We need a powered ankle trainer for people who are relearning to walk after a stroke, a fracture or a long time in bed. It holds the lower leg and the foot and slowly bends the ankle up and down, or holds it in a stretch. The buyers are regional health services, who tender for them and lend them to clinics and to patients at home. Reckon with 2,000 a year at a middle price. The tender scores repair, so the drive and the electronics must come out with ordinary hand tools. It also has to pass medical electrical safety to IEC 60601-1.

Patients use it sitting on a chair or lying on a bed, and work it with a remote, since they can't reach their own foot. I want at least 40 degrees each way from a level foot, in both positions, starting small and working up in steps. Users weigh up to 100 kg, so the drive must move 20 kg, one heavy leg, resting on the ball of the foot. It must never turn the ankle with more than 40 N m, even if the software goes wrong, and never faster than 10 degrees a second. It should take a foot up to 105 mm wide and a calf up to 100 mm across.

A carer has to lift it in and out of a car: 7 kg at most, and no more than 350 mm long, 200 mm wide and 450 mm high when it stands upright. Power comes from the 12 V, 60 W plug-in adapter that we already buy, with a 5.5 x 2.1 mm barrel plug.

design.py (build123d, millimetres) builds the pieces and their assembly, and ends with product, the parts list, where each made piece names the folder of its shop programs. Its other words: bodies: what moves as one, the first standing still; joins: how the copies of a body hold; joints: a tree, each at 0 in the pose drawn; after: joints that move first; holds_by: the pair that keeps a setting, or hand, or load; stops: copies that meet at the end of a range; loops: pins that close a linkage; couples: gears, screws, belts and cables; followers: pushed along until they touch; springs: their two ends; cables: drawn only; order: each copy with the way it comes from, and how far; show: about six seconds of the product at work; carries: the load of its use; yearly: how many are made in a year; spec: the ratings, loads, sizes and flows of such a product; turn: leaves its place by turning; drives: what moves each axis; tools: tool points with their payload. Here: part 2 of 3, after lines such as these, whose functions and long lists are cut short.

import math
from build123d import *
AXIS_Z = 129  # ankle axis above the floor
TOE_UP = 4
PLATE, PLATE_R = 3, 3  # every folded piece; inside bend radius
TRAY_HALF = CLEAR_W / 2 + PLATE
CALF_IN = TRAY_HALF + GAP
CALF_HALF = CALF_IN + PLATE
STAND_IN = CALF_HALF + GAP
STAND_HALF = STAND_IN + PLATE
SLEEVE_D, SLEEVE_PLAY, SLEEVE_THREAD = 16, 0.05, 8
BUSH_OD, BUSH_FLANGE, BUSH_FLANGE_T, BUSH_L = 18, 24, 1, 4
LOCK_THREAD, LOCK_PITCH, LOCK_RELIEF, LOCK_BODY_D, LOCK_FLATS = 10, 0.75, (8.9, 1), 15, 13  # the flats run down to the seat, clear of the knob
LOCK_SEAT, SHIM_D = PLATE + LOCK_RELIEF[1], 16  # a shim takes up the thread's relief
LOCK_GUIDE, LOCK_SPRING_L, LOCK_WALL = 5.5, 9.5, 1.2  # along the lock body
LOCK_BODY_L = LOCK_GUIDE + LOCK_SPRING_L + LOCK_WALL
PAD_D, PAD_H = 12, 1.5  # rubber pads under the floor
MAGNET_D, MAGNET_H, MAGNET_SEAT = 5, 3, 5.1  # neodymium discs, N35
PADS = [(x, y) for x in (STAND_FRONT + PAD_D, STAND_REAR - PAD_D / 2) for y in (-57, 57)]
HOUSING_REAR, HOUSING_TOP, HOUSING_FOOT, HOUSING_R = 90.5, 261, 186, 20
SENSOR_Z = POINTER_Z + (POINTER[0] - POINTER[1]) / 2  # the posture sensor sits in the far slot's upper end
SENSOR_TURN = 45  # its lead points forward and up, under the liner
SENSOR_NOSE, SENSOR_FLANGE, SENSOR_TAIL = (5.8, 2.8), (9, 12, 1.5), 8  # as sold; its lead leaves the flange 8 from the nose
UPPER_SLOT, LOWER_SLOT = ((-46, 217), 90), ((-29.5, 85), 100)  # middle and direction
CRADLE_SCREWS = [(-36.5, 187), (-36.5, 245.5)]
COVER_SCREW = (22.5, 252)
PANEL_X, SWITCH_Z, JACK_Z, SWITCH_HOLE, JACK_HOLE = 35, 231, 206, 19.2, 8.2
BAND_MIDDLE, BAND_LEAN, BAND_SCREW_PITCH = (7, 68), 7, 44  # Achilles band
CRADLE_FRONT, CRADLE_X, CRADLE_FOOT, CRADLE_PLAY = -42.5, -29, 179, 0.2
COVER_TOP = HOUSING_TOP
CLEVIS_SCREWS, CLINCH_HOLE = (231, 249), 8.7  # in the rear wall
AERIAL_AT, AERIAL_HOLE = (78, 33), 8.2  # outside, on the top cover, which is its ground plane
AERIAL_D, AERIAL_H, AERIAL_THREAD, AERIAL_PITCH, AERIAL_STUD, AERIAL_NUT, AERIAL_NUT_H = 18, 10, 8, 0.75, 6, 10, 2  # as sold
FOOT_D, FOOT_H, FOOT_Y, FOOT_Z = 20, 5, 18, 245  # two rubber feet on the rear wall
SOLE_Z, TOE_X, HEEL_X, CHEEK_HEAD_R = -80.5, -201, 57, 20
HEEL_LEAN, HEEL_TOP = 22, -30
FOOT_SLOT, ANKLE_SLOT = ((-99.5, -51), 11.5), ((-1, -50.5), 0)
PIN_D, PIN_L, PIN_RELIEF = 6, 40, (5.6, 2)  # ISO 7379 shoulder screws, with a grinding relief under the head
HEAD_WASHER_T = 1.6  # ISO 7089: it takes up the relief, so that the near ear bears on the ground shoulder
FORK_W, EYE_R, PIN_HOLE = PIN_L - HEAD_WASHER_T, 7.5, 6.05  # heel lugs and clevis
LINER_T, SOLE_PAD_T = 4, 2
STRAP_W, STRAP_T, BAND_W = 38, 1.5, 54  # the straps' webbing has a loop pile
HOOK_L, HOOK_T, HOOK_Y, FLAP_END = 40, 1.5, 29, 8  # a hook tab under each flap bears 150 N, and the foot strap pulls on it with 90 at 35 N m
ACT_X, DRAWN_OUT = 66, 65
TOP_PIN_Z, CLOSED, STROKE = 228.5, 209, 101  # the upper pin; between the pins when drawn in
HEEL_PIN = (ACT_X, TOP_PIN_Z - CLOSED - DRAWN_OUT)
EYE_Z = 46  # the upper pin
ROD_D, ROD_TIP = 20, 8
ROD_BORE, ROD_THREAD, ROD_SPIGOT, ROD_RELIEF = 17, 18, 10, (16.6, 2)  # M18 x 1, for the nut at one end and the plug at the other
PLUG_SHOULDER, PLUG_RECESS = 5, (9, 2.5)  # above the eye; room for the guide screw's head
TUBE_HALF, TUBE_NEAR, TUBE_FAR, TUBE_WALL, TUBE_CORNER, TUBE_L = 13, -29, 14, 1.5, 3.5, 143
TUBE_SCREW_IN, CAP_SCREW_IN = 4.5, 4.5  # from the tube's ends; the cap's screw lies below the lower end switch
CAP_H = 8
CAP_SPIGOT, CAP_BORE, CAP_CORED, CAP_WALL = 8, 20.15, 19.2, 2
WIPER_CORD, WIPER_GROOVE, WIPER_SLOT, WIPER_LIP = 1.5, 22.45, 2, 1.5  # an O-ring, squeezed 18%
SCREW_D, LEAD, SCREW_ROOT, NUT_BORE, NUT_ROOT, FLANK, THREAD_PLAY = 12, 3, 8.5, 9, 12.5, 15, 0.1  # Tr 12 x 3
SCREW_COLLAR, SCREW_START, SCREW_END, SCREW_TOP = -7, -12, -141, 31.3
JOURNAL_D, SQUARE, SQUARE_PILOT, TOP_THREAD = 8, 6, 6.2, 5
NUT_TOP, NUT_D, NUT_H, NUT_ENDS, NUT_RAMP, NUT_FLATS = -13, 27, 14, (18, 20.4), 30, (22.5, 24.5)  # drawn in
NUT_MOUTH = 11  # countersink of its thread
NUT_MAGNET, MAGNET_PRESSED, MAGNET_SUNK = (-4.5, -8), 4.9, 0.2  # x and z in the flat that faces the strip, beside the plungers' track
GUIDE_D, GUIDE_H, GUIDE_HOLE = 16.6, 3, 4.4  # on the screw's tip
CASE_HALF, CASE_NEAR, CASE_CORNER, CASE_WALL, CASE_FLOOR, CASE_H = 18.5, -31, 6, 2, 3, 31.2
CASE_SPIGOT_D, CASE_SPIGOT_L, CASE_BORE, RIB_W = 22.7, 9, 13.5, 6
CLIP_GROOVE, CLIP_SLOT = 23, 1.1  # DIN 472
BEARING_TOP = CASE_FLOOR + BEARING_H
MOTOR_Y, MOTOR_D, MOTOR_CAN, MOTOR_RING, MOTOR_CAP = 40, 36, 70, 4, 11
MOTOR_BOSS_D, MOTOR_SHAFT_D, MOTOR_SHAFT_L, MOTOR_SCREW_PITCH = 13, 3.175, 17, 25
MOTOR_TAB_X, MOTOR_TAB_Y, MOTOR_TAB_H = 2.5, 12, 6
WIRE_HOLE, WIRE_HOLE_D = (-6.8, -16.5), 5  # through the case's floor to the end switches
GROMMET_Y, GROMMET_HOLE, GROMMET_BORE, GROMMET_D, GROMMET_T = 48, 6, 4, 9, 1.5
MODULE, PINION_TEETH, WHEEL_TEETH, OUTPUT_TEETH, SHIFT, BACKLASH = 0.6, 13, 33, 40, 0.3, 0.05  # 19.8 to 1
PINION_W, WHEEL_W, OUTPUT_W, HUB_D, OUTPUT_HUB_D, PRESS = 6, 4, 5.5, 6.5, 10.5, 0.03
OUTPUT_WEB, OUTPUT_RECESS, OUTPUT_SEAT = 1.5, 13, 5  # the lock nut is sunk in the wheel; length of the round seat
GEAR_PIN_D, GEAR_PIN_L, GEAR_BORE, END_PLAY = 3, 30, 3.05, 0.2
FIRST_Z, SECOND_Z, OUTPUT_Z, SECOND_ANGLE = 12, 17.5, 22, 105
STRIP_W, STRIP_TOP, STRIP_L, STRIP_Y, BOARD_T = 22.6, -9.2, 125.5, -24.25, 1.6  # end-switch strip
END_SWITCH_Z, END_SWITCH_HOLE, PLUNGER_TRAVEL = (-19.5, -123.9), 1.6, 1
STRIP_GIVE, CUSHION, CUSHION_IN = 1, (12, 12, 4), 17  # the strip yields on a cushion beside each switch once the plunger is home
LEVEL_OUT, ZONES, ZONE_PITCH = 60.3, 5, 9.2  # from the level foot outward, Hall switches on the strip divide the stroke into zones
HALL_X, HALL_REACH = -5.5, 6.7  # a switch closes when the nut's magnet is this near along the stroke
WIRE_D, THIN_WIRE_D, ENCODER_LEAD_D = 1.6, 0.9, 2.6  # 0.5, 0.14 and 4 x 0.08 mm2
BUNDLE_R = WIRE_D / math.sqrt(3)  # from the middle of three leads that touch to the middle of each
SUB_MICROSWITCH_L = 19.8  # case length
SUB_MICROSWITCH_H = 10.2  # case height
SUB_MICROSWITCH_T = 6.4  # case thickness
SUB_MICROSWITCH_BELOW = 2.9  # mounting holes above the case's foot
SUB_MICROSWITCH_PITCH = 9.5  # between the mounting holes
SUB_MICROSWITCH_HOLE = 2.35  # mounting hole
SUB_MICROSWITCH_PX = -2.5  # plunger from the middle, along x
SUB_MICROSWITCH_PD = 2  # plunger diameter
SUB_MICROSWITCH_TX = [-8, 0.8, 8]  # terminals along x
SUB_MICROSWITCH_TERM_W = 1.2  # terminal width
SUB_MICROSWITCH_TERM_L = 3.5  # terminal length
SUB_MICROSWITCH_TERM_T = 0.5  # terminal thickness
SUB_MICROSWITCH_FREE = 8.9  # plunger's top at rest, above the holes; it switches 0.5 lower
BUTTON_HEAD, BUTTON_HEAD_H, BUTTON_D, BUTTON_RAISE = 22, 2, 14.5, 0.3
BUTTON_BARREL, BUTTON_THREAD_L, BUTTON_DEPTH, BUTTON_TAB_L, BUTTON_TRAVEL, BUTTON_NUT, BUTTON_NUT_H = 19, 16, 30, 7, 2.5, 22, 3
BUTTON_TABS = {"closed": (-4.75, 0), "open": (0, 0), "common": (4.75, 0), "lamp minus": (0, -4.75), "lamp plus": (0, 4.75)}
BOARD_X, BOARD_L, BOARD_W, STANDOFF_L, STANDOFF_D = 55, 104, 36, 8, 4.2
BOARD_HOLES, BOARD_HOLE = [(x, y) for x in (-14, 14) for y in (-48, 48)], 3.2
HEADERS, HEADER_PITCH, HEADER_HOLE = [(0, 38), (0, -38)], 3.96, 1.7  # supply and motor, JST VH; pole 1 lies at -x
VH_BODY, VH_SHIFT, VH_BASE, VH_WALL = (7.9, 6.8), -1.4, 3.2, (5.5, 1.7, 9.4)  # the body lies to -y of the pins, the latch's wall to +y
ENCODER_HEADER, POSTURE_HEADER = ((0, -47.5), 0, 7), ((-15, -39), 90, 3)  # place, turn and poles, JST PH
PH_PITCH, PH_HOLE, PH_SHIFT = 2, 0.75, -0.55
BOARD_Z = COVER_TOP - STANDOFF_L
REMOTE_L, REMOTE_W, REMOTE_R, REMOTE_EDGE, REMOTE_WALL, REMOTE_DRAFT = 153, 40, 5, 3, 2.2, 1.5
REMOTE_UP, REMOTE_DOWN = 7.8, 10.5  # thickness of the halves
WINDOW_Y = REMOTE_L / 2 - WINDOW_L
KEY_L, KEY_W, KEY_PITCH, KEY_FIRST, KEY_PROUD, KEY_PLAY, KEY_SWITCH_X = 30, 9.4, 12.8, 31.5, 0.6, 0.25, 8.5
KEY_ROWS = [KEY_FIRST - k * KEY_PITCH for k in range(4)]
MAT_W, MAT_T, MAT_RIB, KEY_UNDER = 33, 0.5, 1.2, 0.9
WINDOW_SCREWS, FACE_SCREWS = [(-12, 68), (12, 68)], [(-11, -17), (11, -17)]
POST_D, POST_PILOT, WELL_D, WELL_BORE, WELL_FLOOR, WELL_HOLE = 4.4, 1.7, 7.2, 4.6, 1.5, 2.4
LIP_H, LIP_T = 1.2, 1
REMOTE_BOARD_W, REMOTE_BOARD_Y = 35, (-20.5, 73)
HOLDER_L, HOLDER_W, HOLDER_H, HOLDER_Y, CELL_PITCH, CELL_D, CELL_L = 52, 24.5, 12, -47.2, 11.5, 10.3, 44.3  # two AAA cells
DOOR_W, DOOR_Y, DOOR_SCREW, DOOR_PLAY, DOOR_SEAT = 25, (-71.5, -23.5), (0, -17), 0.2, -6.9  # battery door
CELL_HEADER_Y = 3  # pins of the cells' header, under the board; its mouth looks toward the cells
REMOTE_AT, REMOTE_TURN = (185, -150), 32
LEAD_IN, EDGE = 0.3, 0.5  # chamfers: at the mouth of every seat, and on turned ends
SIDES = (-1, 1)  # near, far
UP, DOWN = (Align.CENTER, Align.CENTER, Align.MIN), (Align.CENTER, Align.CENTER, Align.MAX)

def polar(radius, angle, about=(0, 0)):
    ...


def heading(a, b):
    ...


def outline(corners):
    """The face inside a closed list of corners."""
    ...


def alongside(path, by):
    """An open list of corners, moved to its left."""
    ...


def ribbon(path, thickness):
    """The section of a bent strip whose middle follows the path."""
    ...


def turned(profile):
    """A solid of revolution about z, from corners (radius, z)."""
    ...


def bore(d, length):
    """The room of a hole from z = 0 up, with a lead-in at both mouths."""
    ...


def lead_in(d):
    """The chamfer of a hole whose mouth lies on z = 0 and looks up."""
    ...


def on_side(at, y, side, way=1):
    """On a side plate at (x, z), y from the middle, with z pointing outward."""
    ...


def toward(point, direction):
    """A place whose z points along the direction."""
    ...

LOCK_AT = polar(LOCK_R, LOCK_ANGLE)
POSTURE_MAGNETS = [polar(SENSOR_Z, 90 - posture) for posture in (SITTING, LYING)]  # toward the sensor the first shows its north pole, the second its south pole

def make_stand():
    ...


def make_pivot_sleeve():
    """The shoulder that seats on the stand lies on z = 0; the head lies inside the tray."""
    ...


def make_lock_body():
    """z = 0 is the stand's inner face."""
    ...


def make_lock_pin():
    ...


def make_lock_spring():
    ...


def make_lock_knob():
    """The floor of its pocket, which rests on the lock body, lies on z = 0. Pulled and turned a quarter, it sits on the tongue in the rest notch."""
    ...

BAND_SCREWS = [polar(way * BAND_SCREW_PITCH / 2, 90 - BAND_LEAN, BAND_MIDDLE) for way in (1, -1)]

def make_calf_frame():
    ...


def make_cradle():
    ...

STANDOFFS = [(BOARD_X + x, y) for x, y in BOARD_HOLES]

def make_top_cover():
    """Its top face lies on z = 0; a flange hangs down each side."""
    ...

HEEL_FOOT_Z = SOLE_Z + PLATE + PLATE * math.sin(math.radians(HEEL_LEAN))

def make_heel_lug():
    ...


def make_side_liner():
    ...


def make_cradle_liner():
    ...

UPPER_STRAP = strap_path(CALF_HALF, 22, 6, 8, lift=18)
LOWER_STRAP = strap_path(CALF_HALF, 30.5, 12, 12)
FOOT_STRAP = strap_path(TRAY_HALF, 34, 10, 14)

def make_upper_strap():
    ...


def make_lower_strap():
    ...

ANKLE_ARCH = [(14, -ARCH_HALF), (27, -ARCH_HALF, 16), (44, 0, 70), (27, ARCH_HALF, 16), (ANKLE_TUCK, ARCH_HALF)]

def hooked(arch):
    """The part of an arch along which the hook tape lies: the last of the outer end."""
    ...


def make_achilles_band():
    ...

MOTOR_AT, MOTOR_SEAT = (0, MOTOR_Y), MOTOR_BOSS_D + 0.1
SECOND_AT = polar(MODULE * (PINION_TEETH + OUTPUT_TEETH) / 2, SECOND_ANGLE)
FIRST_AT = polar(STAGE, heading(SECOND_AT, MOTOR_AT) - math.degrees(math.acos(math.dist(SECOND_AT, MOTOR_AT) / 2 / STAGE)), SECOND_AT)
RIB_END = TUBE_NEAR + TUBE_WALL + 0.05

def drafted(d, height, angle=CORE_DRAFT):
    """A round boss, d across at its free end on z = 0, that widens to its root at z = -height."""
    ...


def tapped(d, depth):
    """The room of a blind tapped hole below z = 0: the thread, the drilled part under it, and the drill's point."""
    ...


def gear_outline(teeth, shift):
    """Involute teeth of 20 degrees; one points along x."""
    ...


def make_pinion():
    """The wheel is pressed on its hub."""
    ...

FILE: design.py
def make_wheel():
    with BuildPart() as wheel:
        extrude(gear_outline(WHEEL_TEETH, -SHIFT), WHEEL_W)
        add(bore(HUB_D, WHEEL_W), mode=Mode.SUBTRACT)
    return wheel.part


OUTPUT_HUB_L = OUTPUT_Z - BEARING_TOP


def make_output_wheel():
    """Its hub clamps the bearing's inner ring; a square drives the lead screw."""
    with BuildPart() as wheel:
        extrude(gear_outline(OUTPUT_TEETH, -SHIFT), OUTPUT_W)
        Cylinder(OUTPUT_HUB_D / 2, OUTPUT_HUB_L, align=DOWN)
        with Locations((0, 0, -OUTPUT_HUB_L)):
            Cylinder(JOURNAL_D / 2, OUTPUT_SEAT, align=UP, mode=Mode.SUBTRACT)
        with Locations((0, 0, OUTPUT_WEB)):
            Cylinder(OUTPUT_RECESS / 2, OUTPUT_W, align=UP, mode=Mode.SUBTRACT)
        with Locations(toward((0, 0, -OUTPUT_HUB_L), (0, 0, -1))):
            add(lead_in(JOURNAL_D), mode=Mode.SUBTRACT)
        with BuildSketch():
            Rectangle(SQUARE, SQUARE)
            Circle(SQUARE_PILOT / 2)
        extrude(amount=OUTPUT_HUB_L, both=True, mode=Mode.SUBTRACT)
    return wheel.part


THREAD_TIP = LEAD / 2 + THREAD_PLAY - (SCREW_D - LEAD / 2 - SCREW_ROOT) * math.tan(math.radians(FLANK))  # a groove's floor, in screw and nut


def thread_groove(floor, mouth):
    """One right-hand turn of the trapezoidal groove between two radii, starting on +x at z = 0."""
    wide = THREAD_TIP / 2 + abs(mouth - floor) * math.tan(math.radians(FLANK))
    with BuildPart() as groove:
        sweep(Plane.XZ * outline([(floor, -THREAD_TIP / 2), (mouth, -wide), (mouth, wide), (floor, THREAD_TIP / 2)]), Helix(LEAD, LEAD, SCREW_D / 2, mode=Mode.PRIVATE), is_frenet=True)
    return groove.part


SQUARE_FOOT, SQUARE_TOP = BEARING_TOP + OUTPUT_SEAT - 0.5, OUTPUT_Z + OUTPUT_WEB - 0.5
TIP_THREAD, TIP_THREAD_DEPTH = 4, 9
SCREW_NECK, SEAT_PLAY, SQUARE_PLAY = SCREW_ROOT - 0.2, 0.04, 0.1  # the round seat centres the output wheel, and the square only drives


def journal_profile():
    """From the thread's relief up: the collar, the bearing seat, the output wheel's seat and the thread for its nut."""
    r, neck, seat, slip, crest = SCREW_D / 2, SCREW_NECK / 2, JOURNAL_D / 2, (JOURNAL_D - SEAT_PLAY) / 2, TOP_THREAD / 2
    return [(0, SCREW_START), (neck, SCREW_START), (neck, SCREW_COLLAR), (r, SCREW_COLLAR), (r, CASE_FLOOR), (seat, CASE_FLOOR), (seat, BEARING_TOP), (slip, BEARING_TOP + LEAD_IN),
            (slip, SQUARE_TOP - LEAD_IN), (slip - LEAD_IN, SQUARE_TOP), (crest, SQUARE_TOP), (crest, SCREW_TOP - EDGE), (crest - EDGE, SCREW_TOP), (0, SCREW_TOP)]


def make_lead_screw():
    r = SCREW_D / 2
    with BuildPart() as screw:
        with Locations((0, 0, SCREW_START)):
            Cylinder(r, SCREW_START - SCREW_END, align=DOWN)
        with Locations(*[(0, 0, z) for z in range(SCREW_END - LEAD, SCREW_START + LEAD, LEAD)]):
            add(thread_groove(SCREW_ROOT / 2, r + 0.3), mode=Mode.SUBTRACT)
        add(turned(journal_profile()))
        with BuildSketch(Plane.XY.offset(SQUARE_FOOT)):
            Circle(r)
            Rectangle(SQUARE - SQUARE_PLAY, SQUARE - SQUARE_PLAY, mode=Mode.SUBTRACT)
        extrude(amount=SQUARE_TOP - SQUARE_FOOT, mode=Mode.SUBTRACT)
        with Locations(toward((0, 0, SCREW_END), (0, 0, -1))):
            add(tapped(TIP_THREAD, TIP_THREAD_DEPTH), mode=Mode.SUBTRACT)
            add(lead_in(TIP_THREAD), mode=Mode.SUBTRACT)  # takes the lathe's centre
    return screw.part


NUT_CONES = [(NUT_D - end) / 2 / math.tan(math.radians(NUT_RAMP)) for end in NUT_ENDS]
NUT_PHASE = (SCREW_END + LEAD / 2 - NUT_TOP + DRAWN_OUT) % LEAD
NUT_FOOT = -NUT_H - ROD_SPIGOT
MAGNET_MOUTH = (NUT_MAGNET[0], -NUT_FLATS[1] / 2, NUT_MAGNET[1])


def nut_profile():
    r, crest, neck, relief = NUT_D / 2, ROD_THREAD / 2, ROD_RELIEF[0] / 2, -NUT_H - ROD_RELIEF[1]
    sunk = (NUT_MOUTH - NUT_BORE) / 2
    return [(NUT_BORE / 2, -sunk), (NUT_MOUTH / 2, 0), (NUT_ENDS[0] / 2, 0), (r, -NUT_CONES[0]), (r, NUT_CONES[1] - NUT_H), (NUT_ENDS[1] / 2, -NUT_H), (neck, -NUT_H), (neck, relief), (crest, relief),
            (crest, NUT_FOOT + EDGE), (crest - EDGE, NUT_FOOT), (NUT_MOUTH / 2, NUT_FOOT), (NUT_BORE / 2, NUT_FOOT + sunk)]


def make_drive_nut():
    """Its top lies on z = 0. The flats key it in the tube. The cones ramp the end switches in: they open at 0.5 and the stroke ends at 0.7 to 0.9, of 1.4 that a cone can lift."""
    with BuildPart() as nut:
        add(turned(nut_profile()))
        Box(*NUT_FLATS, -4 * NUT_FOOT, mode=Mode.INTERSECT)
        with Locations(*[(0, 0, NUT_PHASE - k * LEAD) for k in range(-NUT_FOOT // LEAD + 3)]):
            add(thread_groove(NUT_ROOT / 2, NUT_BORE / 2 - 0.3), mode=Mode.SUBTRACT)
        with Locations(toward(MAGNET_MOUTH, (0, -1, 0))):
            Hole(MAGNET_PRESSED / 2, MAGNET_H + MAGNET_SUNK)
    return nut.part


def make_screw_guide():
    """It centres the screw's tip in the rod, and stops the nut if an end switch fails."""
    with BuildPart() as guide:
        Cylinder(GUIDE_D / 2, GUIDE_H, align=DOWN)
        chamfer(guide.edges().group_by(Axis.Z)[0], EDGE)
        Hole(GUIDE_HOLE / 2)
    return guide.part


ROD_TOP = NUT_TOP - NUT_H - (EYE_Z - CLOSED)
ROD_THREAD_L, PLUG_TOP_Z = ROD_SPIGOT + 2, PLUG_SHOULDER + ROD_SPIGOT
ROD_THREADS = [(PLUG_SHOULDER, PLUG_SHOULDER + ROD_THREAD_L), (ROD_TOP, ROD_TOP - ROD_THREAD_L)]


def make_rod():
    """The heel pin's axis lies on z = 0."""
    with BuildPart() as rod:
        with Locations((0, 0, PLUG_SHOULDER)):
            Cylinder(ROD_D / 2, ROD_TOP - PLUG_SHOULDER, align=UP)
        Hole(ROD_BORE / 2, ROD_TOP)
        with Locations(*[(0, 0, sum(ends) / 2) for ends in ROD_THREADS]):
            Cylinder(ROD_THREAD / 2, ROD_THREAD_L, mode=Mode.SUBTRACT)
    return rod.part


def plug_profile():
    r, crest, neck, relief, recess, floor = ROD_D / 2, ROD_THREAD / 2, ROD_RELIEF[0] / 2, PLUG_SHOULDER + ROD_RELIEF[1], PLUG_RECESS[0] / 2, PLUG_TOP_Z - PLUG_RECESS[1]
    return [(0, floor), (recess, floor), (recess, PLUG_TOP_Z), (crest - EDGE, PLUG_TOP_Z), (crest, PLUG_TOP_Z - EDGE), (crest, relief), (neck, relief), (neck, PLUG_SHOULDER),
            (r, PLUG_SHOULDER), (r, EDGE - ROD_TIP), (r - EDGE, -ROD_TIP), (0, -ROD_TIP)]


def make_rod_plug():
    """It carries the whole eye. Once the rod is tight on its nut, the plug is screwed home with threadlocker and backed off, half a turn at most, until the eye lies across."""
    with BuildPart() as plug:
        add(turned(plug_profile()))
        with Locations(toward((0, 0, 0), (0, 1, 0))):
            Hole(PIN_HOLE / 2)
    return plug.part


def tube_outside(inset=0.0, radius=1.5):
    half, near, far, cut = TUBE_HALF - inset, TUBE_NEAR + inset, TUBE_FAR - inset, TUBE_CORNER - 0.6 * inset
    right = [(half - cut, near), (half, near + cut), (half, far - cut), (half - cut, far)]
    return [(x, y, radius) for x, y in right + [(-x, y) for x, y in right[::-1]]]


def tube_inside():
    """Behind the nut's way, two grooves take the end-switch strip; its cushions press it against their fronts."""
    half, near, back, front = TUBE_HALF - TUBE_WALL, TUBE_NEAR + TUBE_WALL, STRIP_Y - STRIP_GIVE, STRIP_Y + BOARD_T + 0.02
    right = [(half - 3.2, near, 0.5), (half - 1.5, back, 0.2), (half, back, 0.2), (half, front, 0.2), (half - 1.5, front, 0.4), (half - 1.5, front + 1.5, 0.4), (half, front + 1.5, 0.4), *tube_outside(TUBE_WALL, 0.5)[2:4]]
    return right + [(-x, y, r) for x, y, r in right[::-1]]


TUBE_HOLES = [((0, TUBE_NEAR, -TUBE_SCREW_IN), (0, -1, 0), 3.3), ((TUBE_HALF, 0, -TUBE_SCREW_IN), (1, 0, 0), 3.3), ((0, TUBE_NEAR, CAP_SCREW_IN - TUBE_L), (0, -1, 0), 2.5)]  # place, outward, size


def make_outer_tube():
    with BuildPart() as tube:
        with BuildSketch():
            add(outline(tube_outside()))
            add(outline(tube_inside()), mode=Mode.SUBTRACT)
        extrude(amount=-TUBE_L)
        for at, way, d in TUBE_HOLES:
            with Locations(toward(at, way)):
                Hole(d / 2, TUBE_WALL + 0.5)
    return tube.part


CAP_RIB_W, CAP_PILOT, CAP_PILOT_DEPTH, CAP_CORNER_R = 4.6, 1.8, 8, 13.5


def cap_pocket():
    """The room that is cored out of the cap's flange, beside its rib."""
    return [(CAP_RIB_W / 2, TUBE_NEAR + CAP_WALL, 0.6), (TUBE_HALF - 4.3, TUBE_NEAR + CAP_WALL, 0.6), (TUBE_HALF - CAP_WALL, TUBE_NEAR + 4.3, 0.6), (TUBE_HALF - CAP_WALL, -6.5, 0.6), (7.5, -10.3, 5), (CAP_RIB_W / 2, -12.4, 0.6)]


def cap_cores():
    """Pockets beside the rib and in the two solid corners keep the flange's walls even."""
    with BuildSketch() as cores:
        for side in SIDES:
            add(outline([(side * x, y, r) for x, y, r in cap_pocket()]))
            with Locations(polar(CAP_CORNER_R, 90 - side * 44)):
                SlotOverall(4, 1.8, rotation=-side * 44)
    return cores.sketch


def end_cap_moulding():
    """The face that meets the tube lies on z = 0."""
    with BuildPart() as cap:
        extrude(outline(tube_outside()), -CAP_H, taper=1)
        extrude(cap_cores(), CAP_WALL - CAP_H, taper=1, mode=Mode.SUBTRACT)
        with BuildSketch():
            Circle(CASE_SPIGOT_D / 2)
        extrude(amount=CAP_SPIGOT, taper=0.6)
        with BuildSketch():
            with Locations((0, RIB_END)):
                RectangleRounded(CAP_RIB_W - 0.1, -RIB_END - 9, 0.6, align=(Align.CENTER, Align.MIN))
        extrude(amount=CAP_SPIGOT, taper=0.6)
        with Locations(Location((0, 0, -CAP_H), (180, 0, 0))):
            add(drafted(CAP_CORED, CAP_H + CAP_SPIGOT, 0.8), mode=Mode.SUBTRACT)
    return cap.part


def make_end_cap():
    with BuildPart() as cap:
        add(end_cap_moulding())
        Hole(CAP_BORE / 2)
        with Locations(toward((0, 0, -CAP_H), (0, 0, -1))):
            add(lead_in(CAP_BORE), mode=Mode.SUBTRACT)
        with Locations((0, 0, WIPER_LIP - CAP_H)):
            Cylinder(WIPER_GROOVE / 2, WIPER_SLOT, align=UP, mode=Mode.SUBTRACT)
        with Locations(toward((0, RIB_END, CAP_SCREW_IN), (0, -1, 0))):
            Hole(CAP_PILOT / 2, CAP_PILOT_DEPTH)
    return cap.part


SWITCH_PINS = [[(0, z - STRIP_TOP + side * pin) for pin in SUB_MICROSWITCH_TX] for z, side in zip(END_SWITCH_Z, SIDES)]  # upper and lower: common, open, closed
HALL_Z = [NUT_TOP + NUT_MAGNET[1] - LEVEL_OUT - HALL_REACH - k * ZONE_PITCH for k in range(ZONES)]


def make_switch_strip():
    """Along y, with its upper end on y = 0; the switches stand on +z."""
    with BuildPart() as strip:
        Box(STRIP_W, STRIP_L, BOARD_T, align=(Align.CENTER, Align.MAX, Align.MIN))
        with Locations(*SWITCH_PINS[0], *SWITCH_PINS[1]):
            Hole(END_SWITCH_HOLE / 2)
    return strip.part


def poles(at, turn, count):
    """The pins of a JST PH header, from pole 1 on."""
    return [polar((k - (count - 1) / 2) * PH_PITCH, turn, at) for k in range(count)]


def make_main_board():
    with BuildPart() as board:
        with BuildSketch():
            RectangleRounded(BOARD_W, BOARD_L, 2)
        extrude(amount=BOARD_T)
        with Locations(*BOARD_HOLES):
            Hole(BOARD_HOLE / 2)
        with Locations(*HEADERS):
            with GridLocations(HEADER_PITCH, 0, 2, 1):
                Hole(HEADER_HOLE / 2)
        with Locations(*poles(*ENCODER_HEADER), *poles(*POSTURE_HEADER)):
            Hole(PH_HOLE / 2)
    return board.part


# ======== Remote
def remote_body(height, inset=0.0):
    """A half of the remote's outside, or of the room in it; a negative height is the lower half."""
    depth = math.copysign(abs(height) - inset, height)
    with BuildPart() as body:
        with BuildSketch():
            RectangleRounded(REMOTE_W - 2 * inset, REMOTE_L - 2 * inset, REMOTE_R - inset)
        extrude(amount=depth, taper=REMOTE_DRAFT)
        fillet(body.edges().group_by(Axis.Z)[-1 if height > 0 else 0], REMOTE_EDGE - inset)
    return body.part


def remote_rim(inset):
    with BuildSketch() as rim:
        RectangleRounded(REMOTE_W - 2 * inset, REMOTE_L - 2 * inset, REMOTE_R - inset)
    return rim.sketch


CEILING = REMOTE_UP - REMOTE_WALL


def upper_shell(screws, keep):
    with BuildPart() as shell:
        add(remote_body(REMOTE_UP))
        add(remote_body(REMOTE_UP, REMOTE_WALL), mode=Mode.SUBTRACT)
        extrude(remote_rim(REMOTE_WALL - LIP_T - 0.1), LIP_H + 0.1, mode=Mode.SUBTRACT)
        split(bisect_by=Plane.XZ.offset(-WINDOW_Y), keep=keep)
        with Locations(*[Location((x, y, 0), (180, 0, 0)) for x, y in screws]):
            add(drafted(POST_D, CEILING + 0.5, 1))
        with Locations(*screws):
            Cylinder(POST_PILOT / 2, CEILING + 0.3, align=UP, mode=Mode.SUBTRACT)
    return shell.part


def make_remote_face():
    with BuildPart() as face:
        add(upper_shell(FACE_SCREWS, Keep.TOP))
        with BuildSketch():
            with Locations(*[(0, y) for y in KEY_ROWS]):
                SlotOverall(KEY_L + 2 * KEY_PLAY, KEY_W + 2 * KEY_PLAY)
        extrude(amount=REMOTE_UP, mode=Mode.SUBTRACT)
    return face.part


def make_remote_window():
    return upper_shell(WINDOW_SCREWS, Keep.BOTTOM)


WELL_SEAT = -BOARD_T - WELL_FLOOR
BOARD_RIB_Y = KEY_FIRST - KEY_PITCH / 2


def door_outline(play=0.0):
    with BuildSketch() as door:
        with Locations((0, sum(DOOR_Y) / 2)):
            RectangleRounded(DOOR_W + 2 * play, DOOR_Y[1] - DOOR_Y[0] + 2 * play, 2 + play)
        with Locations((0, (DOOR_SCREW[1] + DOOR_Y[1]) / 2)):
            SlotCenterToCenter(DOOR_SCREW[1] - DOOR_Y[1], WELL_D + 2 * play, rotation=90)
    return door.sketch


def door_opening():
    with BuildPart() as opening:
        extrude(Plane.XY.offset(DOOR_SEAT) * door_outline(DOOR_PLAY), -REMOTE_DOWN, taper=-1)
    return opening.part


def well():
    """The room of a sunk screw head, below its seat on z = 0."""
    return drafted(WELL_BORE, REMOTE_DOWN, 1)


def make_remote_back():
    screws = WINDOW_SCREWS + FACE_SCREWS
    with BuildPart() as back:
        add(remote_body(-REMOTE_DOWN))
        extrude(remote_rim(REMOTE_WALL - LIP_T), LIP_H)
        add(remote_body(-REMOTE_DOWN, REMOTE_WALL), mode=Mode.SUBTRACT)
        extrude(remote_rim(REMOTE_WALL), LIP_H, mode=Mode.SUBTRACT)
        with Locations(*[(x, y, -BOARD_T) for x, y in screws]):
            add(drafted(WELL_D, REMOTE_DOWN - BOARD_T - 1, 1))
        with Locations(*[(side * 14, BOARD_RIB_Y, -BOARD_T) for side in (-1, 1)]):
            add(drafted(2, REMOTE_DOWN - BOARD_T - 1, 1))  # posts under the keys
        with BuildSketch(Plane.XY.offset(0.5 - REMOTE_DOWN)):
            with Locations(DOOR_SCREW):
                Rectangle(2 * FACE_SCREWS[1][0], 1.2)  # a bridge between two wells carries the door's boss
        extrude(amount=5, taper=1)
        with Locations((*DOOR_SCREW, -BOARD_T - 0.4)):
            add(drafted(POST_D, 6, 1))
        add(door_opening(), mode=Mode.SUBTRACT)
        with Locations(DOOR_SCREW):
            Hole(POST_PILOT / 2)
        with Locations(*[(x, y, WELL_SEAT) for x, y in screws]):
            add(well(), mode=Mode.SUBTRACT)
            Hole(WELL_HOLE / 2)
    return back.part


DOOR_SCREW_Z = DOOR_SEAT - 1.2
CELL_Z = 1.5 + CELL_D / 2


def make_battery_door():
    """A tongue holds one end and a screw the other; two ribs keep the cells in their holder."""
    floor = REMOTE_WALL - REMOTE_DOWN
    with BuildPart() as door:
        extrude(Plane.XY.offset(-REMOTE_DOWN) * door_outline(), REMOTE_WALL)
        with BuildSketch(Plane.XY.offset(floor)):
            with Locations(DOOR_SCREW):
                Circle(WELL_D / 2)
        extrude(amount=DOOR_SEAT - floor, taper=1)
        with Locations((0, DOOR_Y[0], floor)):
            Box(10, 3.4, 1.2, align=UP)
        with Locations((0, HOLDER_Y, floor)):
            with GridLocations(0, 20, 1, 2):
                Box(20, 1.2, CEILING - CELL_Z - CELL_D / 2 - floor, align=UP)
        with Locations((*DOOR_SCREW, DOOR_SCREW_Z)):
            add(well(), mode=Mode.SUBTRACT)
            Hole(WELL_HOLE / 2)
    return door.part


MAT_L = 4 * KEY_PITCH + MAT_RIB
MAT_Y = sum(KEY_ROWS) / 4


def make_keypad():
    """Four rocking bars on one mat, each over two switches; the ribs between them stand on the board."""
    with BuildPart() as pad:
        with BuildSketch(Plane.XY.offset(CEILING)):
            with Locations((0, MAT_Y)):
                RectangleRounded(MAT_W, MAT_L, 0.5)
        extrude(amount=-MAT_T)
        with BuildSketch(Plane.XY.offset(CEILING - KEY_UNDER)):
            with Locations(*[(0, y) for y in KEY_ROWS]):
                SlotOverall(KEY_L, KEY_W)
        extrude(amount=KEY_UNDER + REMOTE_WALL + KEY_PROUD)
        fillet(pad.edges().group_by(Axis.Z)[-1], 0.5)
        with BuildSketch():
            with Locations((0, MAT_Y)):
                with GridLocations(0, KEY_PITCH, 1, 5):
                    RectangleRounded(MAT_W, MAT_RIB, 0.5)
        extrude(amount=CEILING - MAT_T)
    return pad.part


def make_remote_board():
    with BuildPart() as board:
        with BuildSketch():
            with Locations((0, sum(REMOTE_BOARD_Y) / 2)):
                RectangleRounded(REMOTE_BOARD_W, REMOTE_BOARD_Y[1] - REMOTE_BOARD_Y[0], 3)
        extrude(amount=BOARD_T)
        with Locations(*WINDOW_SCREWS, *FACE_SCREWS):
            Hole(WELL_HOLE / 2)
        with Locations(*poles((0, CELL_HEADER_Y), 0, 2)):
            Hole(PH_HOLE / 2)
    return board.part


# ======== Bought parts
def make_screw(d, length, head, height, socket=0, crown=0.0, point=0.0):
    """A screw with a cylindrical head, or a domed one that narrows to its crown; a hexagon socket, or else a cross recess."""
    tip = [(d / 2, point - length), (0.1 * d, -length)] if point else [(d / 2, 0.1 * d - length), (0.4 * d, -length)]
    rim = [(head / 2, 0.45 * height, 0.3 * height), (crown / 2, height)] if crown else [(head / 2, 0.9 * height), (head / 2 - 0.1 * height, height)]
    with BuildPart() as screw:
        add(turned([(0, -length), *tip[::-1], (d / 2, 0), (head / 2, 0), *rim, (0, height)]))
        with BuildSketch(Plane.XY.offset(height)):
            if socket:
                RegularPolygon(socket / 2, 6, major_radius=False)
            else:
                Rectangle(0.5 * head, 0.2 * d)
                Rectangle(0.2 * d, 0.5 * head)
        extrude(amount=-0.55 * height, mode=Mode.SUBTRACT)
    return screw.part


BUTTON_HEADS = {3: (5.7, 1.65, 2), 4: (7.6, 2.2, 2.5), 6: (10.5, 3.3, 4), 8: (14, 4.4, 5)}  # ISO 7380: head, height, socket

def make_button_screw(d, length):
    head, height, socket = BUTTON_HEADS[d]
    with BuildPart() as screw:
        with BuildSketch(Plane.XZ):
            with BuildLine():
                Polyline((0.62 * socket, height), (0, height), (0, -length), (0.4 * d, -length), (d / 2, 0.1 * d - length), (d / 2, 0), (head / 2, 0), (head / 2, 0.15 * height))
                RadiusArc((head / 2, 0.15 * height), (0.62 * socket, height), -0.55 * head)
            make_face()
        revolve(axis=Axis.Z)
        with BuildSketch(Plane.XY.offset(height)):
            RegularPolygon(socket / 2, 6, major_radius=False)
        extrude(amount=-0.6 * height, mode=Mode.SUBTRACT)
    return screw.part


def make_nut(d, flats, height, collar=0.0, corner=None):
    corner = corner or 0.07 * flats
    with BuildPart() as nut:
        with BuildSketch():
            RegularPolygon(flats / 2, 6, major_radius=False)
        extrude(amount=height)
        add(turned([(0, 0), (flats / 2, 0), (0.6 * flats, corner), (0.6 * flats, height - corner), (flats / 2, height), (0, height)]), mode=Mode.INTERSECT)
        if collar:
            with Locations((0, 0, height)):
                Cone(0.47 * flats, 0.4 * flats, collar, align=UP)
        Hole(d / 2)
    return nut.part


def make_ring(bore, d, height):
    with BuildPart() as ring:
        Cylinder(d / 2, height, align=UP)
        Hole(bore / 2)
    return ring.part


def make_clinch_nut():
    with BuildPart() as nut:
        Cylinder(11 / 2, 4, align=UP)
        Cylinder(CLINCH_HOLE / 2, 0.9, align=DOWN)
        Hole(6 / 2)
    return nut.part


def make_shoulder_screw():
    """ISO 7379, 6 x 40 with M5; the shoulder's end lies on z = 0."""
    with BuildPart() as screw:
        with Locations((0, 0, PIN_L)):
            add(make_screw(PIN_D, PIN_L, 10, 4.5, socket=3))
        with Locations((0, 0, PIN_L - PIN_RELIEF[1])):
            add(make_ring(PIN_RELIEF[0], PIN_D + 1, PIN_RELIEF[1]), mode=Mode.SUBTRACT)
        add(turned([(0, 1), (1.93, 1), (1.93, -2.4), (2.5, -2.4), (2.5, -9), (2, -9.5), (0, -9.5)]))
    return screw.part


def make_bush():
    """The flange's underside lies on z = 0."""
    r, foot = BUSH_OD / 2, BUSH_FLANGE_T - BUSH_L
    with BuildPart() as bush:
        add(turned([(SLEEVE_D / 2, foot), (r - 0.3, foot), (r, foot + 0.5), (r, 0), (BUSH_FLANGE / 2, 0), (BUSH_FLANGE / 2, BUSH_FLANGE_T), (SLEEVE_D / 2 + 0.3, BUSH_FLANGE_T), (SLEEVE_D / 2, BUSH_FLANGE_T - 0.3)]))
    return bush.part


def make_pad(d, height):
    with BuildPart() as pad:
        Cone(d / 2 - 1, d / 2, height, align=DOWN)
    return pad.part


def make_hook_tab():
    with BuildPart() as tab:
        Box(HOOK_T, HOOK_L, STRAP_W)
    return tab.part


def make_ankle_hook_tape():
    with BuildPart() as tape:
        extrude(ribbon(hooked(alongside(ANKLE_ARCH, -(STRAP_T + HOOK_T) / 2)), HOOK_T), STRAP_W / 2, both=True)
    return tape.part


def make_cushion():
    """Its adhesive face lies on z = 0."""
    with BuildPart() as cushion:
        Box(*CUSHION, align=DOWN)
    return cushion.part


def make_dowel():
    with BuildPart() as pin:
        Cylinder(GEAR_PIN_D / 2, GEAR_PIN_L, align=UP)
        chamfer(pin.edges().filter_by(GeomType.CIRCLE), 0.3)
    return pin.part


def make_magnet():
    with BuildPart() as magnet:
        Cylinder(MAGNET_D / 2, MAGNET_H, align=UP)
        chamfer(magnet.edges().filter_by(GeomType.CIRCLE), 0.15)
    return magnet.part


def make_circlip():
    outer = CLIP_GROOVE / 2
    with BuildPart() as ring:
        with BuildSketch():
            Circle(outer)
            with Locations((0, -0.5)):
                Circle(outer - 2, mode=Mode.SUBTRACT)
            with GridLocations(9, 0, 2, 1):
                with Locations((0, -8.3)):
                    Circle(2)
                    Circle(1, mode=Mode.SUBTRACT)
            Rectangle(5, 2 * outer, align=(Align.CENTER, Align.MAX), mode=Mode.SUBTRACT)
        extrude(amount=1)
    return ring.part


def make_grommet():
    """Its panel lies from z = 0 up."""
    with BuildPart() as grommet:
        with Locations((0, 0, -GROMMET_T / 2), (0, 0, 1.5 * GROMMET_T)):
            Cylinder(GROMMET_D / 2, GROMMET_T)
        fillet(grommet.edges().filter_by(GeomType.CIRCLE), 0.4 * GROMMET_T)
        Cylinder(GROMMET_HOLE / 2, GROMMET_T, align=UP)
        Hole(GROMMET_BORE / 2)
        fillet(grommet.edges().filter_by(GeomType.CIRCLE).filter_by(lambda edge: abs(edge.radius - GROMMET_BORE / 2) < 0.01), 0.2 * GROMMET_T)
    return grommet.part


def make_cable_tie():
    """2.5 x 100, drawn closed round three leads along z; its head lies below z = 0."""
    r, strap, width, head = BUNDLE_R + WIRE_D / 2, 1, 2.5, (5, 3.6, 4.7)
    with BuildPart() as tie:
        with Locations((-r - strap / 2, -r - head[1] / 2, -head[2] / 2)):
            Box(*head)
            fillet(tie.edges().filter_by(Axis.Y), strap)
            Box(2 * strap, head[1], width + 0.6, mode=Mode.SUBTRACT)
            Box(strap, head[1], width)  # the tail, cut flush
        with BuildSketch(Plane.XY.offset(-head[2] / 2)):
            for size, mode in ((r + strap, Mode.ADD), (r, Mode.SUBTRACT)):
                Circle(size, mode=mode)
                Rectangle(size, size, align=Align.MAX, mode=mode)
        extrude(amount=width / 2, both=True)
    return tie.part


def make_wire_bush():
    """Its flange's underside lies on z = 0."""
    r = WIRE_HOLE_D / 2
    with BuildPart() as bush:
        add(turned([(r - 0.5, -CASE_FLOOR), (r, -CASE_FLOOR), (r, 0), (r + 0.8, 0), (r + 0.8, 0.6), (r - 0.5, 0.6, 0.5)]))
    return bush.part


def make_wiper():
    with BuildPart() as wiper:
        Torus((ROD_D + WIPER_CORD) / 2, WIPER_CORD / 2)
    return wiper.part


def make_motor_can():
    """Its front lies on z = 0: the can with its magnets, front bearing and two terminals."""
    r, bore = MOTOR_D / 2, MOTOR_SHAFT_D / 2 + 0.02
    with BuildPart() as can:
        add(turned([(bore, CASE_FLOOR), (MOTOR_BOSS_D / 2, CASE_FLOOR), (MOTOR_BOSS_D / 2, 0), (r, 0, 1), (r, -MOTOR_CAN), (r - 1.2, -MOTOR_CAN), (r - 1.2, -60), (12, -60), (12, -10), (r - 1.2, -10), (r - 1.2, -4), (bore, -4)]))
        with GridLocations(MOTOR_SCREW_PITCH, 0, 2, 1):
            Cylinder(3 / 2, 4, align=DOWN, mode=Mode.SUBTRACT)
        with Locations((-MOTOR_TAB_X, MOTOR_TAB_Y), (MOTOR_TAB_X, MOTOR_TAB_Y)):
            Box(0.5, 2.8, MOTOR_TAB_H, align=UP)
    return can.part


def make_brush_holder():
    with BuildPart() as holder:
        with Locations((0, 0, -MOTOR_CAN)):
            Cylinder(MOTOR_D / 2, MOTOR_RING, align=DOWN)
            Hole(MOTOR_D / 2 - 3)
        with Locations((0, 0, -MOTOR_CAN - MOTOR_RING / 2)):
            with GridLocations(21, 0, 2, 1):
                Box(10.9, 5, MOTOR_RING)  # the brushes
    return holder.part


def make_motor_cap():
    """The shaft's rear end lies open, so that the pinion is pressed on against an anvil, which spares the bearings and the encoder."""
    r, top, bore = MOTOR_D / 2, -MOTOR_CAN - MOTOR_RING, MOTOR_SHAFT_D / 2 + 0.02
    with BuildPart() as cap:
        add(turned([(r - 1.5, top), (r, top), (r, top - MOTOR_CAP, 2), (bore, top - MOTOR_CAP), (bore, top - 4), (6, top - 4),
                    (6, top - MOTOR_CAP + 1.5), (r - 1.5, top - MOTOR_CAP + 1.5)]))
    return cap.part


def make_motor_rotor():
    """Shaft, armature and commutator."""
    r, foot = MOTOR_SHAFT_D / 2, 1.6 - MOTOR_CAN - MOTOR_RING - MOTOR_CAP
    with BuildPart() as rotor:
        add(turned([(0, MOTOR_SHAFT_L), (r - 0.2, MOTOR_SHAFT_L), (r, MOTOR_SHAFT_L - 0.2), (r, -4.1), (4, -4.1), (4, -6), (10, -6, 3), (10, -12), (11.5, -12), (11.5, -58), (10, -58), (10, -64, 3), (5, -64),
                    (5, -76), (r, -76), (r, foot), (0, foot)]))
    return rotor.part


def make_sub_microswitch_case():
    top = SUB_MICROSWITCH_H - SUB_MICROSWITCH_BELOW
    with BuildPart() as case:
        with Locations((0, top - SUB_MICROSWITCH_H / 2, SUB_MICROSWITCH_T / 2)):
            Box(SUB_MICROSWITCH_L, SUB_MICROSWITCH_H, SUB_MICROSWITCH_T)
        chamfer(case.edges().filter_by(Axis.Z), 0.4)
        with Locations((-SUB_MICROSWITCH_PITCH / 2, 0, SUB_MICROSWITCH_T / 2), (SUB_MICROSWITCH_PITCH / 2, 0, SUB_MICROSWITCH_T / 2)):
            Cylinder(SUB_MICROSWITCH_HOLE / 2, SUB_MICROSWITCH_T, mode=Mode.SUBTRACT)
        with Locations(Location((SUB_MICROSWITCH_PX, top - 1, SUB_MICROSWITCH_T / 2), (90, 0, 0))):
            Cylinder(SUB_MICROSWITCH_PD / 2 + 0.05, 2.4, mode=Mode.SUBTRACT)  # the plunger's guide
        with BuildSketch(Plane.XY.offset(SUB_MICROSWITCH_T - 1.2)):
            with Locations((0, top - SUB_MICROSWITCH_H / 2)):
                Rectangle(SUB_MICROSWITCH_L, SUB_MICROSWITCH_H)
                Rectangle(SUB_MICROSWITCH_L - 0.4, SUB_MICROSWITCH_H - 0.4, mode=Mode.SUBTRACT)
        extrude(amount=0.15, mode=Mode.SUBTRACT)  # joint of case and cover
    return case.part


def make_sub_microswitch_plunger():
    foot = SUB_MICROSWITCH_H - SUB_MICROSWITCH_BELOW - 1.2
    with BuildPart() as plunger:
        with Locations(Location((SUB_MICROSWITCH_PX, (SUB_MICROSWITCH_FREE + foot) / 2, SUB_MICROSWITCH_T / 2), (90, 0, 0))):
            Cylinder(SUB_MICROSWITCH_PD / 2, SUB_MICROSWITCH_FREE - foot)
        fillet(plunger.edges().group_by(Axis.Y)[-1], SUB_MICROSWITCH_PD / 5)
    return plunger.part


def make_sub_microswitch_terminals():
    with BuildPart() as tabs:
        with Locations(*[(x, -SUB_MICROSWITCH_BELOW - SUB_MICROSWITCH_TERM_L / 2, SUB_MICROSWITCH_T / 2) for x in SUB_MICROSWITCH_TX]):
            Box(SUB_MICROSWITCH_TERM_T, SUB_MICROSWITCH_TERM_L, SUB_MICROSWITCH_TERM_W)
    return tabs.part


def make_main_switch():
    """The panel's front lies on z = 0."""
    with BuildPart() as body:
        Cylinder(BUTTON_HEAD / 2, BUTTON_HEAD_H, align=UP)
        chamfer(body.edges().sort_by(Axis.Z)[-1], 0.8)
        Cylinder(BUTTON_BARREL / 2, BUTTON_THREAD_L, align=DOWN)
        Cylinder(BUTTON_BARREL / 2 - 1, BUTTON_DEPTH, align=DOWN)
        with Locations(*[(x, y, -BUTTON_DEPTH) for x, y in BUTTON_TABS.values()]):
            Box(0.5, 2.8, BUTTON_TAB_L, align=DOWN)
        with Locations((0, 0, BUTTON_HEAD_H)):
            Cylinder(BUTTON_D / 2 + 0.1, 2.6 + BUTTON_TRAVEL, align=DOWN, mode=Mode.SUBTRACT)
    return body.part


def make_main_button():
    with BuildPart() as button:
        with Locations((0, 0, BUTTON_HEAD_H + BUTTON_RAISE)):
            Cylinder(BUTTON_D / 2, 2.5 + BUTTON_RAISE, align=DOWN)
        fillet(button.edges().sort_by(Axis.Z)[-1], 0.25)
    return button.part


def make_jack():
    with BuildPart() as jack:
        add(turned([(0, 0), (1, 0), (1, -7), (2.9, -7), (2.9, 2), (4.5, 2), (5, 1.5), (5, 0), (4, 0), (4, -8), (3.25, -8), (3.25, -9), (0, -9)]))
        with Locations((0, -3, -9), (0, 3, -9)):
            Box(2.5, 0.5, 4, align=DOWN)
    return jack.part


def make_header():
    """JST B2P-VH, standing on z = 0."""
    with BuildPart() as header:
        with Locations((0, VH_SHIFT, 0)):
            Box(*VH_BODY, VH_BASE, align=UP)
            with Locations((0, (VH_BODY[1] + VH_WALL[1]) / 2, 0)):
                Box(*VH_WALL, align=UP)  # the latch's wall keys the plug
        with Locations((0, 0, -3.7)):
            with GridLocations(HEADER_PITCH, 0, 2, 1):
                Box(1.14, 1.14, 14.6, align=UP)
    return header.part


PLUG_TOP = 16


def make_header_plug():
    """JST VHR-2N, on its header."""
    with BuildPart() as plug:
        with Locations((0, VH_SHIFT, VH_BASE)):
            Box(*VH_BODY, PLUG_TOP - VH_BASE, align=UP)
        with GridLocations(HEADER_PITCH, 0, 2, 1):
            with Locations((0, 0, VH_BASE)):
                Box(1.14, 1.14, 8, align=UP, mode=Mode.SUBTRACT)
            with Locations((0, 0, PLUG_TOP)):
                Box(2.8, 2.8, 2, align=DOWN, mode=Mode.SUBTRACT)
        with Locations((0, VH_SHIFT + VH_BODY[1] / 2 + 1, VH_WALL[2] + 0.2)):
            Box(4, 2, 4, align=UP)  # latch
    return plug.part


PH_FLOOR, PH_PLUG_W, PH_PLUG_TOP = 1.5, 3.4, 8


def make_ph_header(count):
    """JST B..B-PH-K, standing on z = 0; a gap in the wall at +y keys the plug."""
    span = (count - 1) * PH_PITCH
    with BuildPart() as header:
        with Locations((0, PH_SHIFT, 0)):
            Box(span + 3.9, 4.5, 6, align=UP)
        with Locations((0, PH_SHIFT, PH_FLOOR)):
            Box(span + 2.8, PH_PLUG_W, 6, align=UP, mode=Mode.SUBTRACT)
            with Locations((0, 2, 0)):
                Box(span - 1, 2, 6, align=UP, mode=Mode.SUBTRACT)
        with Locations((0, 0, -3.4)):
            with GridLocations(PH_PITCH, 0, count, 1):
                Box(0.5, 0.5, 8.4, align=UP)
    return header.part


def make_ph_plug(count):
    """JST PHR, in its header."""
    span = (count - 1) * PH_PITCH
    with BuildPart() as plug:
        with Locations((0, PH_SHIFT, PH_FLOOR)):
            Box(span + 2.8, PH_PLUG_W, PH_PLUG_TOP - PH_FLOOR, align=UP)
            with Locations((0, PH_PLUG_W / 2, 0)):
                Box(span - 1.2, 1.1, PH_PLUG_TOP - PH_FLOOR, align=UP)  # key
        with Locations((0, 0, PH_FLOOR)):
            with GridLocations(PH_PITCH, 0, count, 1):
                Box(0.5, 0.5, 4, align=UP, mode=Mode.SUBTRACT)
    return plug.part


CELL_HEADER, CELL_MOUTH, CELL_FLOOR = (5.9, 7.6, 4.8), 6.25, 1.75  # size; from the pins to its mouth, and to the plug's inner end
CELL_PLUG, ALONG = (4.8, 6.5, 3.4), (Align.CENTER, Align.MIN, Align.CENTER)


def make_cell_header():
    """JST S2B-PH-K-S, standing on z = 0 with its pins on y = 0; the plug enters from +y."""
    width, depth, height = CELL_HEADER
    with BuildPart() as header:
        with Locations((0, CELL_MOUTH, 0)):
            Box(width, depth, height, align=(Align.CENTER, Align.MAX, Align.MIN))
        with Locations((0, CELL_FLOOR, height / 2)):
            Box(*CELL_PLUG, align=ALONG, mode=Mode.SUBTRACT)
        with Locations((0, 0, -3.4)):
            with GridLocations(PH_PITCH, 0, 2, 1):
                Box(0.5, 0.5, 3.4 + height / 2, align=UP)
        with Locations((0, 0, height / 2)):
            with GridLocations(PH_PITCH, 0, 2, 1):
                Box(0.5, CELL_FLOOR + 3.5, 0.5, align=ALONG)
    return header.part


def make_cell_plug():
    """JST PHR-2, in its header."""
    with BuildPart() as plug:
        with Locations((0, CELL_FLOOR, CELL_HEADER[2] / 2)):
            Box(*CELL_PLUG, align=ALONG)
            with GridLocations(PH_PITCH, 0, 2, 1):
                Box(0.5, 4, 0.5, align=ALONG, mode=Mode.SUBTRACT)
    return plug.part


def make_posture_sensor():
    """Its flange lies on z = 0 and its nose points to +z; the lead leaves toward +y."""
    width, length, thickness = SENSOR_FLANGE
    with BuildPart() as sensor:
        with BuildSketch():
            with Locations((0, SENSOR_TAIL - length / 2)):
                RectangleRounded(width, length, 2)
        extrude(amount=-thickness)
        Cylinder(SENSOR_NOSE[0] / 2, SENSOR_NOSE[1], align=UP)
        chamfer(sensor.edges().sort_by(Axis.Z)[-1], LEAD_IN)
    return sensor.part


def make_aerial():
    """Its dome stands on z = 0; the coaxial lead leaves through the stud."""
    r, stud = AERIAL_D / 2, AERIAL_THREAD / 2
    with BuildPart() as aerial:
        add(turned([(0, -AERIAL_STUD), (stud - LEAD_IN, -AERIAL_STUD), (stud, LEAD_IN - AERIAL_STUD), (stud, 0), (r, 0), (r, AERIAL_H, 6), (0, AERIAL_H)]))
    return aerial.part


def make_cell_holder():
    """It stands on z = 0, the cells along y between a stud and a spring."""
    with BuildPart() as holder:
        with BuildSketch():
            RectangleRounded(HOLDER_W, HOLDER_L, 1)
        extrude(amount=HOLDER_H)
        with Locations((0, 0, 1.5)):
            Box(HOLDER_W - 2.2, HOLDER_L - 3, HOLDER_H, align=UP, mode=Mode.SUBTRACT)
            Box(1, HOLDER_L - 3, 3, align=UP)
        with Locations((0, 0, HOLDER_H)):
            Box(2 * HOLDER_W, HOLDER_L / 2, 6, mode=Mode.SUBTRACT)
        with Locations(*[toward((x * CELL_PITCH / 2, way * CELL_L / 2, CELL_Z), (0, way, 0)) for x in (-1, 1) for way in (-1, 1)]):
            Cone(1.7, 3, (HOLDER_L - 3 - CELL_L) / 2, align=UP)
    return holder.part


def make_cell():
    with BuildPart() as cell:
        add(turned([(0, 0), (CELL_D / 2, 0, 0.5), (CELL_D / 2, 43.1, 0.5), (1.85, 43.1), (1.85, CELL_L), (0, CELL_L)]))
    return cell.part


# ======== Places
AXIS = Pos(0, 0, AXIS_Z)
TRAY = AXIS * Rot(0, TOE_UP, 0)
HEEL = TRAY * Pos(HEEL_X, 0, HEEL_FOOT_Z) * Rot(0, -HEEL_LEAN, 0) * Location(Plane((-PLATE, 0, 0), x_dir=(0, 1, 0), z_dir=(1, 0, 0)))
CASE_Z = AXIS_Z + TOP_PIN_Z - EYE_Z
CASE = Pos(ACT_X, 0, CASE_Z)
NUT = CASE * Pos(0, 0, NUT_TOP - DRAWN_OUT)
ROD = AXIS * Pos(HEEL_PIN[0], 0, HEEL_PIN[1])
TOP_PIN = AXIS * Pos(ACT_X, 0, TOP_PIN_Z)
LOCKS = [AXIS * on_side(LOCK_AT, STAND_IN, side) for side in SIDES]
BOARD = AXIS * Pos(BOARD_X, 0, BOARD_Z) * Rot(180, 0, 0)
ENCODER_PLUG, POSTURE_PLUG = [BOARD * Pos(*at, BOARD_T) * Rot(0, 0, turn) for at, turn, count in (ENCODER_HEADER, POSTURE_HEADER)]
AERIAL = AXIS * Pos(*AERIAL_AT, COVER_TOP)
SENSOR = AXIS * Location(Plane((0, CALF_IN, SENSOR_Z), x_dir=(-1, 0, 0), z_dir=(0, 1, 0))) * Rot(0, 0, -SENSOR_TURN)
STRIP = CASE * Location(Plane((0, STRIP_Y, STRIP_TOP), x_dir=(-1, 0, 0), z_dir=(0, 1, 0)))
UPRIGHT = Location(Plane((SUB_MICROSWITCH_T / 2, 0, BOARD_T + SUB_MICROSWITCH_BELOW), x_dir=(0, -1, 0), z_dir=(-1, 0, 0)))  # an end switch on its pins
END_SWITCHES = [STRIP * Pos(0, z - STRIP_TOP, 0) * Rot(0, 0, turn) * UPRIGHT for z, turn in zip(END_SWITCH_Z, (0, 180))]
SWITCH = AXIS * Location(Plane((PANEL_X, -CALF_HALF, SWITCH_Z), x_dir=(1, 0, 0), z_dir=(0, -1, 0)))
JACK = AXIS * Location(Plane((PANEL_X, -CALF_HALF, JACK_Z), x_dir=(1, 0, 0), z_dir=(0, -1, 0)))
REMOTE = Pos(*REMOTE_AT, REMOTE_DOWN) * Rot(0, 0, REMOTE_TURN)
HOLDER = REMOTE * Pos(0, HOLDER_Y, CEILING) * Rot(0, 180, 0)
CELL_SOCKET = REMOTE * Pos(0, CELL_HEADER_Y, -BOARD_T) * Rot(180, 0, 0)
FOLDED_STRAPS = {"Upper strap-1": (AXIS, UPPER_SLOT, UPPER_STRAP), "Lower strap-1": (AXIS, LOWER_SLOT, LOWER_STRAP), "Foot strap-1": (TRAY, FOOT_SLOT, FOOT_STRAP)}


def in_slots(slot):
    """A strap's place: its x leaves the slots at right angles, forward or up."""
    (x, z), angle = slot
    out, along = polar(1, angle + 90), polar(1, angle + 180)
    return Location(Plane((x, 0, z), x_dir=(out[0], 0, out[1]), z_dir=(along[0], 0, along[1])))


def meshing(pinion_at, wheel_at, teeth):
    """The turns of a pinion and of its wheel at which a tooth stands in a gap."""
    angle = heading(pinion_at, wheel_at)
    return angle, angle + 180 + 180 / teeth


MOTOR_TURN, FIRST_WHEEL_TURN = meshing(MOTOR_AT, FIRST_AT, WHEEL_TEETH)
FIRST_TURN, SECOND_WHEEL_TURN = meshing(FIRST_AT, SECOND_AT, WHEEL_TEETH)
SECOND_TURN = SECOND_ANGLE + 180 + 180 / PINION_TEETH + SECOND_ANGLE * OUTPUT_TEETH / PINION_TEETH

if __name__ == "__main__":
    sleeve, bush, pad, lug, liner = make_pivot_sleeve(), make_bush(), make_pad(PAD_D, PAD_H), make_heel_lug(), make_side_liner()
    pivot_screw, cradle_screw, cover_screw, clevis_screw = make_button_screw(8, 10), make_button_screw(3, 6), make_button_screw(4, 8), make_button_screw(6, 10)
    lid_screw, small_screw = make_button_screw(3, 10), make_screw(3, 6, 5.6, 2.4, crown=3.2)
    foot, hook_tab, cushion = make_pad(FOOT_D, FOOT_H), make_hook_tab(), make_cushion()
    tapping_screw = make_screw(2.2, 8, 4.2, 1.8, crown=2.8, point=1.76)
    pin, lock_nut, washer, spacer = make_shoulder_screw(), make_nut(5, 8, 4.7, 1.5), make_ring(5.3, 15, 2), make_ring(6.2, 12, FORK_W / 2 - PLATE - ROD_D / 2 - 0.2)
    head_washer = make_ring(6.4, 12, HEAD_WASHER_T)
    wheel, pinion, dowel, clinch_nut = make_wheel(), make_pinion(), make_dowel(), make_clinch_nut()
    end_switch, plunger, terminals = make_sub_microswitch_case(), make_sub_microswitch_plunger(), make_sub_microswitch_terminals()
    standoff, header, header_plug, cell = make_ring(3, STANDOFF_D, STANDOFF_L), make_header(), make_header_plug(), make_cell()
    lock_body, lock_pin, lock_spring, knob, shim = make_lock_body(), make_lock_pin(), make_lock_spring(), make_lock_knob(), make_ring(LOCK_THREAD, SHIM_D, LOCK_SEAT - PLATE)
    motor, magnet = CASE * Pos(*MOTOR_AT), make_magnet()
    assembly = Compound(children=[
        AXIS * make_stand(),  # Stand-1
        *[Pos(x, y, PAD_H) * pad for x, y in PADS],  # Rubber pad
        *[AXIS * on_side(at, STAND_IN, 1) * magnet for at in POSTURE_MAGNETS],  # Posture magnet
        *[AXIS * on_side((0, 0), STAND_IN, side) * sleeve for side in SIDES],  # Pivot sleeve
        *[AXIS * on_side((0, 0), STAND_HALF, side) * pivot_screw for side in SIDES],  # Pivot screw
        *[lock * lock_body for lock in LOCKS],  # Lock body
        *[lock * Pos(0, 0, PLATE) * shim for lock in LOCKS],  # Lock shim
        *[lock * lock_pin for lock in LOCKS],  # Lock pin
        *[lock * Pos(0, 0, LOCK_GUIDE) * lock_spring for lock in LOCKS],  # Lock spring
        *[lock * Pos(0, 0, LOCK_BODY_L) * knob for lock in LOCKS],  # Lock knob
        AXIS * make_calf_frame(),  # Calf frame-1
        *[AXIS * on_side((0, 0), y, side) * bush for y in (CALF_HALF, TRAY_HALF) for side in SIDES],  # Pivot bush
        *[AXIS * toward((HOUSING_REAR, side * FOOT_Y, FOOT_Z), (-1, 0, 0)) * foot for side in SIDES],  # Housing foot
        SENSOR * make_posture_sensor(),  # Posture sensor-1
        AXIS * Pos(0, 0, CRADLE_FOOT) * make_cradle(),  # Cradle-1
        *[AXIS * on_side(at, CALF_HALF, side) * cradle_screw for side in SIDES for at in CRADLE_SCREWS],  # Cradle screw
        AXIS * Pos(0, 0, CRADLE_FOOT) * make_cradle_liner(),  # Cradle liner-1
        *[AXIS * Pos(0, y, 0) * Rot(90, 0, 0) * liner for y in (LINER_T - CALF_IN, CALF_IN)],  # Side liner
        AXIS * Pos(BAND_MIDDLE[0], 0, BAND_MIDDLE[1]) * Rot(0, BAND_LEAN, 0) * make_achilles_band(),  # Achilles band-1
        *[AXIS * on_side(at, CALF_IN - STRAP_T, side, -1) * cradle_screw for side in SIDES for at in BAND_SCREWS],  # Band screw
        AXIS * in_slots(UPPER_SLOT) * make_upper_strap(),  # Upper strap-1
        AXIS * in_slots(LOWER_SLOT) * make_lower_strap(),  # Lower strap-1
        AXIS * Pos(0, 0, COVER_TOP) * make_top_cover(),  # Top cover-1
        *[AXIS * on_side(COVER_SCREW, CALF_HALF, side) * cover_screw for side in SIDES],  # Cover screw
        *[AXIS * Pos(x, y, COVER_TOP) * Rot(180, 0, 0) * standoff for x, y in STANDOFFS],  # Standoff
        BOARD * make_main_board(),  # Main board-1
        *[BOARD * Pos(x, y, BOARD_T) * small_screw for x, y in BOARD_HOLES],  # Board screw
        *[BOARD * Pos(x, y, BOARD_T) * header for x, y in HEADERS],  # Header
        *[BOARD * Pos(x, y, BOARD_T) * header_plug for x, y in HEADERS],  # Header plug
        ENCODER_PLUG * make_ph_header(ENCODER_HEADER[2]),  # Encoder header-1
        ENCODER_PLUG * make_ph_plug(ENCODER_HEADER[2]),  # Encoder plug-1
        POSTURE_PLUG * make_ph_header(POSTURE_HEADER[2]),  # Posture header-1
